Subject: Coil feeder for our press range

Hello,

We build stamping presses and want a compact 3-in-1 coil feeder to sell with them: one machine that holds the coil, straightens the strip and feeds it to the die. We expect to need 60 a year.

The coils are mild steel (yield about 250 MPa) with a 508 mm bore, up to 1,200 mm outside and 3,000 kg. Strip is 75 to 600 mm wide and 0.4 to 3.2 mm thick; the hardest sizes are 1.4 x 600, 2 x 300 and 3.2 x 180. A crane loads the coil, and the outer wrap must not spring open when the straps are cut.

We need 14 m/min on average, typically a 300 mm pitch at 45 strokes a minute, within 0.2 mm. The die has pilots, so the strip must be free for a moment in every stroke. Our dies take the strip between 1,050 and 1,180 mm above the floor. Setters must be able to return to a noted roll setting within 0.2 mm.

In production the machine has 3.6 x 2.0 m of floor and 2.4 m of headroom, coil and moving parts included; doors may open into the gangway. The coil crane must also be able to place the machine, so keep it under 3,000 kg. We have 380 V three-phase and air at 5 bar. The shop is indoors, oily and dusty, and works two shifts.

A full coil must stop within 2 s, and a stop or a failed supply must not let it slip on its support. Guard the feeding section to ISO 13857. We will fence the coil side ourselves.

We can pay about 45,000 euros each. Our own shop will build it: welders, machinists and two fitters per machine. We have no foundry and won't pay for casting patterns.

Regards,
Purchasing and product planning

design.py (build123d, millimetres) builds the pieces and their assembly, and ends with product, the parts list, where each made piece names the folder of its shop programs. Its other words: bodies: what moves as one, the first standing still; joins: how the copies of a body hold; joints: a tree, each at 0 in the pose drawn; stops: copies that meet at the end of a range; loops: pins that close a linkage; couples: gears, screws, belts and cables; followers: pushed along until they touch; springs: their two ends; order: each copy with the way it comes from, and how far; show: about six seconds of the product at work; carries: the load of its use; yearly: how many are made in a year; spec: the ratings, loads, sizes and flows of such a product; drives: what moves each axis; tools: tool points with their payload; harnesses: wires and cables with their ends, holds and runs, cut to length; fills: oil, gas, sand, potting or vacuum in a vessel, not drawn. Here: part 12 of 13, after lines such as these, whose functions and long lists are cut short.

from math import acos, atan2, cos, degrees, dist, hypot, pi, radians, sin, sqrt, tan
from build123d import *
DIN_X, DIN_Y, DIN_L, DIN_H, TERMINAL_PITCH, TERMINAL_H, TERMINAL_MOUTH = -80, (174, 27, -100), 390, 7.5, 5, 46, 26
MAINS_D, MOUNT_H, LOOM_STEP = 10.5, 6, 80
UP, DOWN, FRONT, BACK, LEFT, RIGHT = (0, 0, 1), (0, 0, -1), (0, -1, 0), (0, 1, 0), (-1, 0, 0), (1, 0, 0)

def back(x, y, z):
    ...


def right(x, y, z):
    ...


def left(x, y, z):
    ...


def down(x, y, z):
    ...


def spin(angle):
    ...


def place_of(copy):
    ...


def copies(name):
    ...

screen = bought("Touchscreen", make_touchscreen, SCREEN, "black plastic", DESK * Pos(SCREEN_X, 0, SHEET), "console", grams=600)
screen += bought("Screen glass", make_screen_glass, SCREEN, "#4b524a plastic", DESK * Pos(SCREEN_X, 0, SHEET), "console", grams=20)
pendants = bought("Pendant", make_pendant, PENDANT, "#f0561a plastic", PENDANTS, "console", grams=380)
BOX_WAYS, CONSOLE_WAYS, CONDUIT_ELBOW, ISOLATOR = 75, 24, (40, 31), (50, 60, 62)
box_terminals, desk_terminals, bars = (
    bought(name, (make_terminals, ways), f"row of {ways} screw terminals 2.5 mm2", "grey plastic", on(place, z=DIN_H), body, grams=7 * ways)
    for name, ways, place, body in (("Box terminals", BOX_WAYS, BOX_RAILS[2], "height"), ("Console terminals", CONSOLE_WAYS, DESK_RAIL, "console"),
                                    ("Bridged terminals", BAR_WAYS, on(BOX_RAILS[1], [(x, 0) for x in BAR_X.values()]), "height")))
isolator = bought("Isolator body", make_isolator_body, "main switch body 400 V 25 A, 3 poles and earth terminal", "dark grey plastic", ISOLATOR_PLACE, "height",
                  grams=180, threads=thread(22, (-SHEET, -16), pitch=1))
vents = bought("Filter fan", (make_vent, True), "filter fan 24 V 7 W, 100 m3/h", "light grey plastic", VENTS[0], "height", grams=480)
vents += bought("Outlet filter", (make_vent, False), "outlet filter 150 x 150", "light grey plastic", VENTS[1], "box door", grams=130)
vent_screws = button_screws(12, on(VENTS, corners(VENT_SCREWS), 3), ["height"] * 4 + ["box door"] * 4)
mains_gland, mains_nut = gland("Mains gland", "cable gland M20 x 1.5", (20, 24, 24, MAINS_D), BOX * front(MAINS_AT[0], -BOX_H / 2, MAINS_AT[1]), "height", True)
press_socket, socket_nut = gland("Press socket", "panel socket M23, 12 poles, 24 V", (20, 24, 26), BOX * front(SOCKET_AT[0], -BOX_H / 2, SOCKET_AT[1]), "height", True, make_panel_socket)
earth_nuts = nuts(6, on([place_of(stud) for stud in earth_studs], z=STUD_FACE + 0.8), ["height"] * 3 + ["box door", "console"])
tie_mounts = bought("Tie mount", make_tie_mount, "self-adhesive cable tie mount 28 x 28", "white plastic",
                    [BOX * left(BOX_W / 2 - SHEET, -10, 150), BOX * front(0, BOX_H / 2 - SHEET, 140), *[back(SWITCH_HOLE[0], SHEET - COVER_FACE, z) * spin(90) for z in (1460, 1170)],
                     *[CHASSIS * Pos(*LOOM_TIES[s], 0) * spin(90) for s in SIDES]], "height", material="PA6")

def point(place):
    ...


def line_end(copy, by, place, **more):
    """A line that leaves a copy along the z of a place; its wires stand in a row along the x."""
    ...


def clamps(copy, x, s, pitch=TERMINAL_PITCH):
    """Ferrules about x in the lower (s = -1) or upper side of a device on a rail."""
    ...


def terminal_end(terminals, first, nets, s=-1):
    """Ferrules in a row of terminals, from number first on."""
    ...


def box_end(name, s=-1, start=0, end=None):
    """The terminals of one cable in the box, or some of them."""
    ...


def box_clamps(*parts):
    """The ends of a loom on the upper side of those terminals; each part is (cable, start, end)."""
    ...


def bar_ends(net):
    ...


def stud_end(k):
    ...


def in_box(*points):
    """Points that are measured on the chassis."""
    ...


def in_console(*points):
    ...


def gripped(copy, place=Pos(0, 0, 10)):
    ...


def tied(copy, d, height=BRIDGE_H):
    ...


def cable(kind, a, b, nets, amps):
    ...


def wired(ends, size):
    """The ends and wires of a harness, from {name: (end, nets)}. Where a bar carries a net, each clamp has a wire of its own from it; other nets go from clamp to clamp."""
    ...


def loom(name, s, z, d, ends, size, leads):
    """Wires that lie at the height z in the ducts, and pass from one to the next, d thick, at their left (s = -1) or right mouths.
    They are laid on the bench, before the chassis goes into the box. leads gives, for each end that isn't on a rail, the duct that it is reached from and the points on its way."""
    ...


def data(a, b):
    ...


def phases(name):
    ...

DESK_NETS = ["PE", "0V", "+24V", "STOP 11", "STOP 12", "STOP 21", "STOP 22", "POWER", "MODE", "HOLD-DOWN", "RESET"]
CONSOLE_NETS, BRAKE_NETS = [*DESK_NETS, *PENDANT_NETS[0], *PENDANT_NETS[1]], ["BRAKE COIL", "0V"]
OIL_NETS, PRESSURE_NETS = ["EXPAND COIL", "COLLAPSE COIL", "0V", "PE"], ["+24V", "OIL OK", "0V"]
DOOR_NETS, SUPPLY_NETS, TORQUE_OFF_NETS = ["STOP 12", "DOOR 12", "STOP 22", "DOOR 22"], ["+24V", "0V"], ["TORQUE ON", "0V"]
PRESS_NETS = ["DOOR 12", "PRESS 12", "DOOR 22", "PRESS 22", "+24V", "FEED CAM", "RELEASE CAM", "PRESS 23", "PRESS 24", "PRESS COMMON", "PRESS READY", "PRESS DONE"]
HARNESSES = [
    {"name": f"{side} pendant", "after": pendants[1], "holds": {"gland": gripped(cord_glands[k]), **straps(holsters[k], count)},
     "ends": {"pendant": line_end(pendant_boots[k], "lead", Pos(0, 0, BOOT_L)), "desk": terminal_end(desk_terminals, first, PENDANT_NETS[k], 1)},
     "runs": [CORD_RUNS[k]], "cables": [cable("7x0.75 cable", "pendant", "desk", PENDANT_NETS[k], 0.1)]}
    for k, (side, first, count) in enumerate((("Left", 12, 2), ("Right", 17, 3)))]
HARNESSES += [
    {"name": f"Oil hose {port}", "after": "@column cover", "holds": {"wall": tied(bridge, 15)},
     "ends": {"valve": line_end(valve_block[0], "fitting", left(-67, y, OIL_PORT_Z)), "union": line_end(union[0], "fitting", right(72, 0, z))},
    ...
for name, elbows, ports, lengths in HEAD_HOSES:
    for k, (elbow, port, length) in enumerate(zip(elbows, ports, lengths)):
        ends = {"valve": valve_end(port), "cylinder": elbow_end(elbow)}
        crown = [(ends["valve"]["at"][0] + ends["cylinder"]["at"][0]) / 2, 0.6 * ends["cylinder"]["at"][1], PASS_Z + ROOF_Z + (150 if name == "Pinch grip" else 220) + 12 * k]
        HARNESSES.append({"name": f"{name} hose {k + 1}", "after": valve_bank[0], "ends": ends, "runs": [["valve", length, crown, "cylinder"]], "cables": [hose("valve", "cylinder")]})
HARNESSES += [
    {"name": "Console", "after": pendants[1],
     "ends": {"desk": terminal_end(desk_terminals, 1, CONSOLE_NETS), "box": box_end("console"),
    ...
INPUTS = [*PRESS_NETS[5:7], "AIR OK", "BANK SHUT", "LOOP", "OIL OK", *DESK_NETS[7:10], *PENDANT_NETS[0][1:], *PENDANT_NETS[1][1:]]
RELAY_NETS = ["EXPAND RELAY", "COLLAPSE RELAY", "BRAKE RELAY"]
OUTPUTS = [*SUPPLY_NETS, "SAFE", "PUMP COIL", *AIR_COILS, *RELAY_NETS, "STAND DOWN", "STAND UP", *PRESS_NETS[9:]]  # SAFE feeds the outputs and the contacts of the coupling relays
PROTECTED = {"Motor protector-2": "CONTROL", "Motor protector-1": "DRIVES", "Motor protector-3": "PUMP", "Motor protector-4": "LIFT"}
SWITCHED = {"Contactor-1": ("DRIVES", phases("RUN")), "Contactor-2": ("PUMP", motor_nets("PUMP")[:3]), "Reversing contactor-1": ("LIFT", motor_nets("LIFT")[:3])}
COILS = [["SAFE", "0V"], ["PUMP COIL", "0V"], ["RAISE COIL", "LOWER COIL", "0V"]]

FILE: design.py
POWER_ENDS = {
    "isolator": (line_end(isolator[0], "ferrule", right(ISOLATOR[0] / 2, 0, -50), pitch=12), [*phases("MAIN"), "PE"]),
    **{f"{load.lower()} breaker {side}": (clamps(copy, 0, s, 14), phases(net)) for copy, load in PROTECTED.items() for s, side, net in ((1, "in", "MAIN"), (-1, "out", load))},
    **{f"{line.lower()} contactor {side}": (clamps(copy, 7, s, 9), nets) for copy, (line, load) in SWITCHED.items() for s, side, nets in ((1, "in", phases(line)), (-1, "out", load))},
    "supply": (clamps("Power supply-1", 0, 1), [*phases("CONTROL"), "PE"]),
    "servo": (line_end("Servo drive-1", "ferrule", back(0, 115, 60), pitch=10), [*phases("RUN"), "PE"]),
    "inverter in": (line_end("Inverter-1", "ferrule", back(0, 75, 60), pitch=10), [*phases("RUN"), "PE"]),
    **box_clamps(("pump", 0, 4), ("oil", 3, 4), ("console", 0, 1), ("lift", 0, 4)),
    "box stud": (stud_end(0), ["PE"]), "stand stud": (stud_end(1), ["PE"]), **bar_ends("PE")}
POWER_LEADS = {"isolator": [0, (316, 250, 115), (250, 250, 30)], "servo": [0, (275, 235, 60), (200, 244, 20)], "inverter in": [0, (186, 225, 60), (150, 244, 16)],
               "box stud": [2, (150, -160, 10), (145, -55, 14)],
               "stand stud": [2, (190, -160, 10), (175, -55, 14)]}
CONTROL_ENDS = {
    "supply": (clamps("Power supply-1", 0, -1), SUPPLY_NETS),
    "relay contacts": (clamps("Safety relay-1", 0, 1), [*SUPPLY_NETS, "+24V", "SAFE", "PRESS 23", "PRESS 24", "+24V"]),
    "relay channels": (clamps("Safety relay-1", 0, -1), ["STOP 11", "PRESS 12", "STOP 21", "PRESS 22", "RESET BACK"]),
    "mirror contact": (clamps("Contactor-1", -14, 1), ["RESET", "RESET BACK"]),
    "coupling coils": (clamps("Coupling relays-1", 0, 1), [*RELAY_NETS, "0V"]),
    "coupling contacts": (clamps("Coupling relays-1", 0, -1), ["SAFE", *OIL_NETS[:2], "BRAKE COIL"]),
    **{f"{name} {k // 4 + 1}": (clamps("Controller-1", 6 * k - 48, s), nets[k:k + 4]) for name, s, nets in (("inputs", -1, INPUTS), ("outputs", 1, OUTPUTS)) for k in range(0, len(nets), 4)},
    **{f"coil {k + 1}": (clamps(copy, -14, -1), nets) for k, (copy, nets) in enumerate(zip(SWITCHED, COILS))},
    **box_clamps(("door", 0, 4), ("press", 0, 6), ("press", 6, 12), ("air", 0, 6), ("air", 6, 12), ("sensor", 0, 3), ("pressure", 0, 3), ("brake", 0, 2), ("oil", 0, 3),
                 ("console", 1, 6), ("console", 6, 11), ("console", 11, 16), ("console", 16, 21), ("limits", 0, 4), ("fan", 0, 2)),
    **bar_ends("+24V"), **bar_ends("0V")}
DESK_ENDS = {
    "stud": (stud_end(4), ["PE"]), "terminals": (terminal_end(desk_terminals, 1, DESK_NETS, 1), DESK_NETS),
    **{name: (line_end(copy, "ferrule", down(0, 0, -42), pitch=4), nets) for name, copy, nets in (
        ("mode", "Mode knob-1", ["+24V", "MODE"]), ("hold-down", "Mode knob-2", ["+24V", "HOLD-DOWN"]), ("power", "Power selector-1", [*SUPPLY_NETS, "POWER", "RESET"]), ("stop", "Stop button-1", CONSOLE_NETS[3:7]))},
    "screen": (line_end(screen[0], "ferrule", down(-75, 0, -32), pitch=5), SUPPLY_NETS)}
TORQUE_OFF_ENDS = {name: (line_end(copy, "ferrule", place, pitch=TERMINAL_PITCH), TORQUE_OFF_NETS) for name, copy, place in (
    ("relay", "Safety relay-1", back(0, 29.7, 100)), ("inverter", "Inverter-1", left(-34, 15, 115)), ("servo", "Servo drive-1", left(-45, 70, 160)))}


def power_wire(net):
    amps = {"MAIN": 12, "DRIVES": 10.7, "RUN": 10.7, "DECOILER": 3.7, "PUMP": 2, "LIFT": 1.1, "CONTROL": 0.3, "PE": 0}[net.split()[0]]
    return ["2.5 mm2 green-yellow" if net == "PE" else "2.5 mm2 black 600 V" if amps > 4 else "1.5 mm2 black 600 V", amps]


def control_wire(net):
    return ["0.75 mm2 green-yellow", 0] if net == "PE" else ["0.75 mm2 blue", 2.5] if net in (*SUPPLY_NETS, "SAFE", "BRAKE COIL", *OIL_NETS) else ["0.5 mm2 blue", 0.2]


HARNESSES += [
    loom("Power loom", 1, 14, 20, POWER_ENDS, power_wire, POWER_LEADS), loom("Control loom", -1, 42, 14, CONTROL_ENDS, control_wire, {}),
    {"name": "Console switches", "after": pendants[1], **wired(DESK_ENDS, control_wire), "holds": {"fork": {"at": in_console((-75, -70, 140))[0], "along": list(FRONT)}},
     "runs": [[name, length, *in_console(*points), "fork"] for name, length, *points in (
         ("terminals", 70, (-65, -42, 160)), ("stud", 100, (-90, -20, 170)), ("mode", 90, (-110, -38, 160)), ("hold-down", 75, (-55, -40, 170)),
         ("power", 130, (-100, -62, 125), (-85, -50, 140)), ("stop", 175, (-100, -125, 70), (-85, -100, 100)), ("screen", 140, (-50, -108, 105), (-70, -95, 125)))]},
    {"name": "Mains", "after": vent_screws[0], "holds": {"gland": gripped(mains_gland[0]), "wall": tied(tie_mounts[0], MAINS_D, MOUNT_H)},
     "ends": {"supply": {"by": "open", "body": "height", "at": point(place_of(mains_gland[0]) * Pos(0, 0, 70)), "out": list(UP)},
              "isolator": line_end(isolator[0], "ferrule", left(-ISOLATOR[0] / 2, 0, -28) * spin(180), pitch=12)},
     "runs": [["supply", 60, "gland", 285, *in_box((345, -110, 168)), "wall", 185, "isolator"]], "cables": [{**cable("4x2.5 cable", "supply", "isolator", [*phases("LINE"), "PE"], 12), "d": MAINS_D}]},
    {"name": "Door earth", "after": earth_nuts[0], **wired({"box": (stud_end(2), ["PE"]), "door": (stud_end(3), ["PE"])}, power_wire), "runs": [["box", 240, *in_box((330, -70, 190), (285, -130, 190)), "door"]]},
    {"name": "Fan", "after": vent_screws[0], "ends": {"fan": line_end(vents[0], "lead", down(50, 50, -54)), "box": box_end("fan")},
     "runs": [["fan", 320, *in_box((230, -150, 50), (130, -170, 35)), "box"]], "cables": [cable("2x0.5 cable", "fan", "box", SUPPLY_NETS, 0.3)]},
    {"name": "Press signals", "after": vent_screws[0], "ends": {"socket": line_end(press_socket[0], "lead", down(0, 0, -10)), "box": box_end("press")},
     "runs": [["socket", 165, "box"]], "cables": [cable("12x0.5 cable", "socket", "box", PRESS_NETS, 0.1)]},
    {"name": "Safe torque off", "after": vent_screws[0], **wired(TORQUE_OFF_ENDS, control_wire), "holds": {"fork": {"at": in_box((70, 105, 120))[0], "along": list(LEFT)}},
     "runs": [{"via": ["relay", 200, *in_box((-85, 102, 112)), "fork"], "dressed": True}, ["fork", 80, "inverter"], ["fork", 170, *in_box((140, 105, 155)), "servo"]]},
    {"name": "Inverter data", "after": vent_screws[0], "holds": {"roof": tied(tie_mounts[1], 6, MOUNT_H)},
     "ends": {"controller": line_end("Controller-1", "RJ45", Pos(30, 0, 83)), "inverter": line_end("Inverter-1", "RJ45", back(-15, 75, 115))},
     "runs": [["controller", 365, *in_box((-160, 90, 160), (-100, 230, 135)), "roof", 225, *in_box((140, 252, 118)), "inverter"]], "cables": [data("controller", "inverter")]},
    {"name": "Servo data", "after": vent_screws[0], "ends": {"inverter": line_end("Inverter-1", "RJ45", back(15, 75, 115)), "servo": line_end("Servo drive-1", "RJ45", back(0, 115, 150))},
     "runs": [["inverter", 170, *in_box((238, 240, 132)), "servo"]], "cables": [data("inverter", "servo")]}]


if __name__ == "__main__":
    assembly = Compound(children=[
        *copies("Long rail"),  # Long rail
        *copies("End rail"),  # End rail
        *copies("Cross rail"),  # Cross rail
        *copies("Middle rail"),  # Middle rail
        *copies("Outrigger stub"),  # Outrigger stub
        *copies("Outrigger rail"),  # Outrigger rail
        *copies("Foot"),  # Foot
        *copies("Tread plate"),  # Tread plate
        *copies("Rear deck"),  # Rear deck
        *copies("Jack plate"),  # Jack plate
        *copies("Jack pad"),  # Jack pad
        *copies("Post pad"),  # Post pad
        *copies("Column pad"),  # Column pad
        *copies("Sensor arm"),  # Sensor arm
        *copies("Sensor post"),  # Sensor post
        *copies("Loop sensor"),  # Loop sensor
        *copies("Sensor nut"),  # Sensor nut
        *copies("Tie bridge"),  # Tie bridge
        *copies("Loop guide"),  # Loop guide
        *copies("Loop rib"),  # Loop rib
        *copies("Screw M6x12"),  # Screw M6x12
        *copies("Duct"),  # Duct
        *copies("Duct branch"),  # Duct branch
        *copies("Button screw M4x6"),  # Button screw M4x6
        *copies("Conduit fitting"),  # Conduit fitting
        *copies("Gland nut M40"),  # Gland nut M40
        *copies("Column foot"),  # Column foot
        *copies("Column shell"),  # Column shell
        *copies("Column top"),  # Column top
        *copies("Column wall"),  # Column wall
        *copies("Front housing"),  # Front housing
        *copies("Rear housing"),  # Rear housing
        *copies("Column gusset"),  # Column gusset
        *copies("Arm bracket"),  # Arm bracket
        *copies("Lifting eye"),  # Lifting eye
        *copies("Anchor foot"),  # Anchor foot
        *copies("Cylinder anchor"),  # Cylinder anchor
        *copies("Gearbox sole"),  # Gearbox sole
        *copies("Column cover"),  # Column cover
        *copies("Chain cover"),  # Chain cover
        *copies("Union stay"),  # Union stay
        *copies("Cylinder cowl"),  # Cylinder cowl
        *copies("Cowl end"),  # Cowl end
        *copies("Green washer M16"),  # Green washer M16
        *copies("Screw M16x40"),  # Screw M16x40
        *copies("Pin 12x40"),  # Pin 12x40
        *copies("Column tie"),  # Column tie
        *copies("Take-up lug"),  # Take-up lug
        *copies("Shoe slide"),  # Shoe slide
        *copies("Chain shoe"),  # Chain shoe
        *copies("Washer M10"),  # Washer M10
        *copies("Screw M10x40"),  # Screw M10x40
        *copies("Green screw M10x25"),  # Green screw M10x25
        *copies("Grommet 70x10"),  # Grommet 70x10
        *copies("Grommet 30x10"),  # Grommet 30x10
        *copies("Grommet 70x2"),  # Grommet 70x2
        *copies("Spindle"),  # Spindle
        *copies("Bearing 32220 inner ring"),  # Bearing 32220 inner ring
        *copies("Bearing 32220 outer ring"),  # Bearing 32220 outer ring
        *copies("Bearing 32218 inner ring"),  # Bearing 32218 inner ring
        *copies("Bearing 32218 outer ring"),  # Bearing 32218 outer ring
        *copies("Outer labyrinth ring"),  # Outer labyrinth ring
        *copies("Inner labyrinth ring"),  # Inner labyrinth ring
        *copies("Shaft seal 95x120"),  # Shaft seal 95x120
        *copies("Grease tube"),  # Grease tube
        *copies("Grease nipple"),  # Grease nipple
        *copies("Tab washer"),  # Tab washer
        *copies("Locknut"),  # Locknut
        *copies("Brake drum"),  # Brake drum
        *copies("Key 25x14x70"),  # Key 25x14x70
        *copies("Set screw M8x8"),  # Set screw M8x8
        *copies("Spindle sprocket"),  # Spindle sprocket
        *copies("Spindle locking ring"),  # Spindle locking ring
        *copies("Cylinder adapter"),  # Cylinder adapter
        *copies("Set screw M6x6"),  # Set screw M6x6
        *copies("Oil cylinder"),  # Oil cylinder
        *copies("Oil piston"),  # Oil piston
        *copies("Rotary union"),  # Rotary union
        *copies("Screw M8x40"),  # Screw M8x40
        *copies("Decoiler gearmotor"),  # Decoiler gearmotor
        *copies("Decoiler output shaft"),  # Decoiler output shaft
        *copies("Bolt M12x30"),  # Bolt M12x30
        *copies("Motor sprocket"),  # Motor sprocket
        *copies("Drive locking ring"),  # Drive locking ring
        *copies("Spindle chain"),  # Spindle chain
        *copies("Brake band"),  # Brake band
        *copies("Brake lining"),  # Brake lining
        *copies("Brake stud"),  # Brake stud
        *copies("Nut M16"),  # Nut M16
        *copies("Brake spring"),  # Brake spring
        *copies("Brake wheel"),  # Brake wheel
        *copies("Pin 4x20"),  # Pin 4x20
        *copies("Mandrel disc"),  # Mandrel disc
        *copies("Disc hub"),  # Disc hub
        *copies("Sleeve"),  # Sleeve
        *copies("Sleeve rib"),  # Sleeve rib
        *copies("Bush 100x115x100"),  # Bush 100x115x100
        *copies("End cap"),  # End cap
        *copies("Yellow screw M8x25"),  # Yellow screw M8x25
        *copies("Drawbar"),  # Drawbar
        *copies("Drawbar nut"),  # Drawbar nut
        *copies("Segment"),  # Segment
        *copies("Segment rib"),  # Segment rib
        *copies("Screw M8x16"),  # Screw M8x16
        *copies("Slider"),  # Slider
        *copies("Slider plate"),  # Slider plate
        *copies("Link"),  # Link
        *copies("Link pin"),  # Link pin
        *copies("Yellow nut M12"),  # Yellow nut M12
        *copies("Screw M6x20"),  # Screw M6x20
        *copies("Keeper"),  # Keeper
        *copies("Keeper bar"),  # Keeper bar
        *copies("Tommy screw"),  # Tommy screw
        *copies("UCF212 housing"),  # UCF212 housing
        *copies("UCF212 inner ring"),  # UCF212 inner ring
        *copies("Arm shaft"),  # Arm shaft
        *copies("Arm lever"),  # Arm lever
        *copies("Arm lever hub"),  # Arm lever hub
        *copies("Key 18x11x63"),  # Key 18x11x63
        *copies("Arm hub"),  # Arm hub
        *copies("Arm plate"),  # Arm plate
        *copies("Locking ring"),  # Locking ring
        *copies("Wheel axle"),  # Wheel axle
        *copies("Wheel spacer"),  # Wheel spacer
        *copies("Wheel sleeve"),  # Wheel sleeve
        *copies("Wheel core"),  # Wheel core
        *copies("Tyre"),  # Tyre
        *copies("Bearing 6205 inner ring"),  # Bearing 6205 inner ring
        *copies("Bearing 6205 outer ring"),  # Bearing 6205 outer ring
        *copies("Yellow nut M24"),  # Yellow nut M24
        *copies("Hold-down cylinder"),  # Hold-down cylinder
        *copies("Air elbow"),  # Air elbow
        *copies("Hold-down rod"),  # Hold-down rod
        *copies("Hold-down tube"),  # Hold-down tube
        *copies("Clevis pin 16x40"),  # Clevis pin 16x40
        *copies("E-clip"),  # E-clip
        *copies("Shelf arm"),  # Shelf arm
        *copies("Shelf tie"),  # Shelf tie
        *copies("Shelf brace"),  # Shelf brace
        *copies("Tank body"),  # Tank body
        *copies("Tank end"),  # Tank end
        *copies("Tank gauge end"),  # Tank gauge end
        *copies("Tank baffle"),  # Tank baffle
        *copies("Hatch ring"),  # Hatch ring
        *copies("Hatch gasket"),  # Hatch gasket
        *copies("Hatch cover"),  # Hatch cover
        *copies("Tank rim"),  # Tank rim
        *copies("Lid gasket"),  # Lid gasket
        *copies("Tank lid"),  # Tank lid
        *copies("Bolt M8x18"),  # Bolt M8x18
        *copies("Tank pad"),  # Tank pad
        *copies("Tank foot"),  # Tank foot
        *copies("Tank handle"),  # Tank handle
        *copies("Handle strap"),  # Handle strap
        *copies("Pump unit"),  # Pump unit
        *copies("Valve block"),  # Valve block
        *copies("Pressure switch"),  # Pressure switch
        *copies("Accumulator"),  # Accumulator
        *copies("Accumulator strap"),  # Accumulator strap
        *copies("Oil pipe"),  # Oil pipe
        *copies("Pressure pipe"),  # Pressure pipe
        *copies("Return pipe"),  # Return pipe
        *copies("Strainer"),  # Strainer
        *copies("Drain boss"),  # Drain boss
        *copies("Drain plug"),  # Drain plug
        *copies("Level gauge"),  # Level gauge
        *copies("Filler cap"),  # Filler cap
        *copies("Stand floor"),  # Stand floor
        *copies("Stand entry side"),  # Stand entry side
        *copies("Stand exit side"),  # Stand exit side
        *copies("Stand front"),  # Stand front
        *copies("Stand rear"),  # Stand rear
        *copies("Stand top"),  # Stand top
        *copies("Table rib"),  # Table rib
        *copies("Lifting lug"),  # Lifting lug
        *copies("Guide pad"),  # Guide pad
        *copies("Servo hanger"),  # Servo hanger
        *copies("Servo rest"),  # Servo rest
        *copies("Stand panel"),  # Stand panel
        *copies("Fixed knuckle"),  # Fixed knuckle
        *copies("Bar rest"),  # Bar rest
        *copies("Conduit bracket"),  # Conduit bracket
        *copies("Earth stud"),  # Earth stud
        *copies("Post foot"),  # Post foot
        *copies("Post"),  # Post
        *copies("Post gusset"),  # Post gusset
        *copies("Green screw M12x35"),  # Green screw M12x35
        *copies("Green washer M12"),  # Green washer M12
        *copies("Jack flange"),  # Jack flange
        *copies("Jack case"),  # Jack case
        *copies("Jack screw"),  # Jack screw
        *copies("Jack input"),  # Jack input
        *copies("Pin 6x40"),  # Pin 6x40
        *copies("Line shaft"),  # Line shaft
        *copies("Jack coupling"),  # Jack coupling
        *copies("Key 5x5x20"),  # Key 5x5x20
        *copies("Jack sprocket"),  # Jack sprocket
        *copies("Key 8x7x32"),  # Key 8x7x32
        *copies("Jack chain"),  # Jack chain
        *copies("Lift gearmotor"),  # Lift gearmotor
        *copies("Lift output hub"),  # Lift output hub
        *copies("Take-up stand"),  # Take-up stand
        *copies("Cam rod"),  # Cam rod
        *copies("Limit pad"),  # Limit pad
        *copies("Limit switch"),  # Limit switch
        *copies("Limit plunger"),  # Limit plunger
        *copies("Screw M4x20"),  # Screw M4x20
        *copies("Grommet 50x25"),  # Grommet 50x25
        *copies("Servo plate"),  # Servo plate
        *copies("Servo gearmotor"),  # Servo gearmotor
        *copies("Servo output shaft"),  # Servo output shaft
        *copies("Servo pulley"),  # Servo pulley
        *copies("Taper bush"),  # Taper bush
        *copies("Key 12x8x32"),  # Key 12x8x32
        *copies("Tension lug"),  # Tension lug
        *copies("Front side plate"),  # Front side plate
        *copies("Rear side plate"),  # Rear side plate
        *copies("Head sole"),  # Head sole
        *copies("Screw M12x50"),  # Screw M12x50
        *copies("Head roof"),  # Head roof
        *copies("Roof rib"),  # Roof rib
        *copies("Apron"),  # Apron
        *copies("Screw M6x35"),  # Screw M6x35
        *copies("Curl roll"),  # Curl roll
        *copies("Lower feed roll"),  # Lower feed roll
        *copies("Bearing 6207 inner ring"),  # Bearing 6207 inner ring
        *copies("Bearing 6207 outer ring"),  # Bearing 6207 outer ring
        *copies("Bearing cap"),  # Bearing cap
        *copies("Lower straightening roll"),  # Lower straightening roll
        *copies("Roll bar"),  # Roll bar
        *copies("Needle bearing"),  # Needle bearing
        *copies("Lower thrust plate"),  # Lower thrust plate
        *copies("Lower cradle"),  # Lower cradle
        *copies("Back-up roller"),  # Back-up roller
        *copies("Needle cup"),  # Needle cup
        *copies("Back-up pin"),  # Back-up pin
        *copies("Feed gear"),  # Feed gear
        *copies("Roll gear"),  # Roll gear
        *copies("Key 6x6x32"),  # Key 6x6x32
        *copies("Large idler"),  # Large idler
        *copies("Bush 25x32x32"),  # Bush 25x32x32
        *copies("Idler stud"),  # Idler stud
        *copies("Small idler"),  # Small idler
        *copies("Feed pulley"),  # Feed pulley
        *copies("Timing belt"),  # Timing belt
        *copies("Guard pillar"),  # Guard pillar
        *copies("Gear guard"),  # Gear guard
        *copies("Upper feed roll"),  # Upper feed roll
        *copies("Slide block"),  # Slide block
        *copies("Grip bar"),  # Grip bar
        *copies("Rod coupler"),  # Rod coupler
        *copies("Grip cylinder"),  # Grip cylinder
        *copies("Grip rod"),  # Grip rod
        *copies("Screw M8x90"),  # Screw M8x90
        *copies("Release beam"),  # Release beam
        *copies("Beam side"),  # Beam side
        *copies("Gib"),  # Gib
        *copies("Beam lug"),  # Beam lug
        *copies("Pin 20x60"),  # Pin 20x60
        *copies("Front carrier cheek"),  # Front carrier cheek
        *copies("Rear carrier cheek"),  # Rear carrier cheek
        *copies("Carrier arch"),  # Carrier arch
        *copies("Crown shim"),  # Crown shim
        *copies("Upper straightening roll"),  # Upper straightening roll
        *copies("Upper thrust plate"),  # Upper thrust plate
        *copies("Upper cradle"),  # Upper cradle
        *copies("Bush 20x24x25"),  # Bush 20x24x25
        *copies("Trunnion bar"),  # Trunnion bar
        *copies("Worm shaft"),  # Worm shaft
        *copies("Worm"),  # Worm
        *copies("Adjuster knob"),  # Adjuster knob
        *copies("Worm block"),  # Worm block
        *copies("Adjusting screw"),  # Adjusting screw
        *copies("Worm wheel"),  # Worm wheel
        *copies("Balance spring"),  # Balance spring
        *copies("Shoulder screw"),  # Shoulder screw
        *copies("Dial arm"),  # Dial arm
        *copies("Dial gauge"),  # Dial gauge
        *copies("Dial plunger"),  # Dial plunger
        *copies("Adjuster plate"),  # Adjuster plate
        *copies("Dial bracket"),  # Dial bracket
        *copies("Adjusting crank"),  # Adjusting crank
        *copies("Release shaft"),  # Release shaft
        *copies("Eccentric"),  # Eccentric
        *copies("Release lever hub"),  # Release lever hub
        *copies("Release lever"),  # Release lever
        *copies("Key 10x8x40"),  # Key 10x8x40
        *copies("Release link"),  # Release link
        *copies("Link bearing"),  # Link bearing

        *copies("Release bearing block"),  # Release bearing block
        *copies("Release bearing"),  # Release bearing
        *copies("Release anchor"),  # Release anchor
        *copies("Release cylinder"),  # Release cylinder
        *copies("Release rod"),  # Release rod
        *copies("Entry guard"),  # Entry guard
        *copies("Front entry cheek"),  # Front entry cheek
        *copies("Rear entry cheek"),  # Rear entry cheek
        *copies("Guide rod"),  # Guide rod
        *copies("Near guide screw"),  # Near guide screw
        *copies("Far guide screw"),  # Far guide screw
        *copies("UCFL208 housing"),  # UCFL208 housing
        *copies("UCFL208 inner ring"),  # UCFL208 inner ring
        *copies("Guide block"),  # Guide block
        *copies("Guide nut"),  # Guide nut
        *copies("Edge roller"),  # Edge roller
        *copies("Bush 16x20x20"),  # Bush 16x20x20
        *copies("Roller axle"),  # Roller axle
        *copies("Support roller"),  # Support roller
        *copies("Bearing 6003 inner ring"),  # Bearing 6003 inner ring
        *copies("Bearing 6003 outer ring"),  # Bearing 6003 outer ring
        *copies("Roller spacer"),  # Roller spacer
        *copies("Large handwheel"),  # Large handwheel
        *copies("Small handwheel"),  # Small handwheel
        *copies("Dome nut M12"),  # Dome nut M12
        *copies("Front exit cheek"),  # Front exit cheek
        *copies("Rear exit cheek"),  # Rear exit cheek
        *copies("Hood band"),  # Hood band
        *copies("Hood roof"),  # Hood roof
        *copies("Hood wall"),  # Hood wall
        *copies("Front cover"),  # Front cover
        *copies("Rear cover"),  # Rear cover
        *copies("Rear panel"),  # Rear panel
        *copies("Weld nut M4"),  # Weld nut M4
        *copies("Switch pad"),  # Switch pad
        *copies("Door switch"),  # Door switch
        *copies("Door magnet"),  # Door magnet
        *copies("Door stop"),  # Door stop
        *copies("Hood door"),  # Hood door
        *copies("Hinge frame leaf"),  # Hinge frame leaf
        *copies("Hinge door leaf"),  # Hinge door leaf
        *copies("Rivet 3x4"),  # Rivet 3x4
        *copies("Latch case"),  # Latch case
        *copies("Latch button"),  # Latch button
        *copies("Latch lever"),  # Latch lever
        *copies("Latch tongue"),  # Latch tongue
        *copies("Latch keeper"),  # Latch keeper
        *copies("Window"),  # Window
        *copies("Button screw M4x12"),  # Button screw M4x12
        *copies("Nut M4"),  # Nut M4
        *copies("Bar knuckle"),  # Bar knuckle
        *copies("Swing pin"),  # Swing pin
        *copies("Swing bar"),  # Swing bar
        *copies("Console back"),  # Console back
        *copies("Console tray"),  # Console tray
        *copies("Console side"),  # Console side
        *copies("Facia"),  # Facia
        *copies("Touchscreen"),  # Touchscreen
        *copies("Screen glass"),  # Screen glass
        *copies("Screen clip"),  # Screen clip
        *copies("Holster"),  # Holster
        *copies("Holster shelf"),  # Holster shelf
        *copies("Pendant"),  # Pendant
        *copies("Pendant button"),  # Pendant button
        *copies("Pendant boot"),  # Pendant boot
        *copies("Mode knob"),  # Mode knob
        *copies("Mode knob fluted head"),  # Mode knob fluted head
        *copies("Operator nut"),  # Operator nut
        *copies("Mode knob head"),  # Mode knob head
        *copies("Stop button"),  # Stop button
        *copies("Stop button head"),  # Stop button head
        *copies("Power selector"),  # Power selector
        *copies("Power selector head"),  # Power selector head
        *copies("Electrical box"),  # Electrical box
        *copies("Box face"),  # Box face
        *copies("Cable entry"),  # Cable entry
        *copies("Chassis standoff"),  # Chassis standoff
        *copies("Chassis"),  # Chassis
        *copies("DIN rail 390"),  # DIN rail 390
        *copies("DIN rail 190"),  # DIN rail 190
        *copies("Motor protector"),  # Motor protector
        *copies("Contactor"),  # Contactor
        *copies("Reversing contactor"),  # Reversing contactor
        *copies("Power supply"),  # Power supply
        *copies("Safety relay"),  # Safety relay
        *copies("Coupling relays"),  # Coupling relays
        *copies("Controller"),  # Controller
        *copies("Servo drive"),  # Servo drive
        *copies("Inverter"),  # Inverter
        *copies("Box terminals"),  # Box terminals
        *copies("Console terminals"),  # Console terminals
        *copies("Bridged terminals"),  # Bridged terminals
        *copies("Wiring duct"),  # Wiring duct
        *copies("Wiring duct lid"),  # Wiring duct lid
        *copies("Isolator body"),  # Isolator body
        *copies("Filter fan"),  # Filter fan
        *copies("Outlet filter"),  # Outlet filter
        *copies("Mains gland"),  # Mains gland
        *copies("Gland nut M20"),  # Gland nut M20
        *copies("Press socket"),  # Press socket
        *copies("Nut M6"),  # Nut M6
        *copies("Tie mount"),  # Tie mount
        *copies("Cord gland"),  # Cord gland
        *copies("Conduit elbow"),  # Conduit elbow
        *copies("Air set"),  # Air set
        *copies("Valve bank"),  # Valve bank
        *copies("Main isolator"),  # Main isolator
        *copies("Main isolator head"),  # Main isolator head
        *copies("Box door"),  # Box door
        *copies("Lock insert"),  # Lock insert
        *copies("Door seal"),  # Door seal
    ])
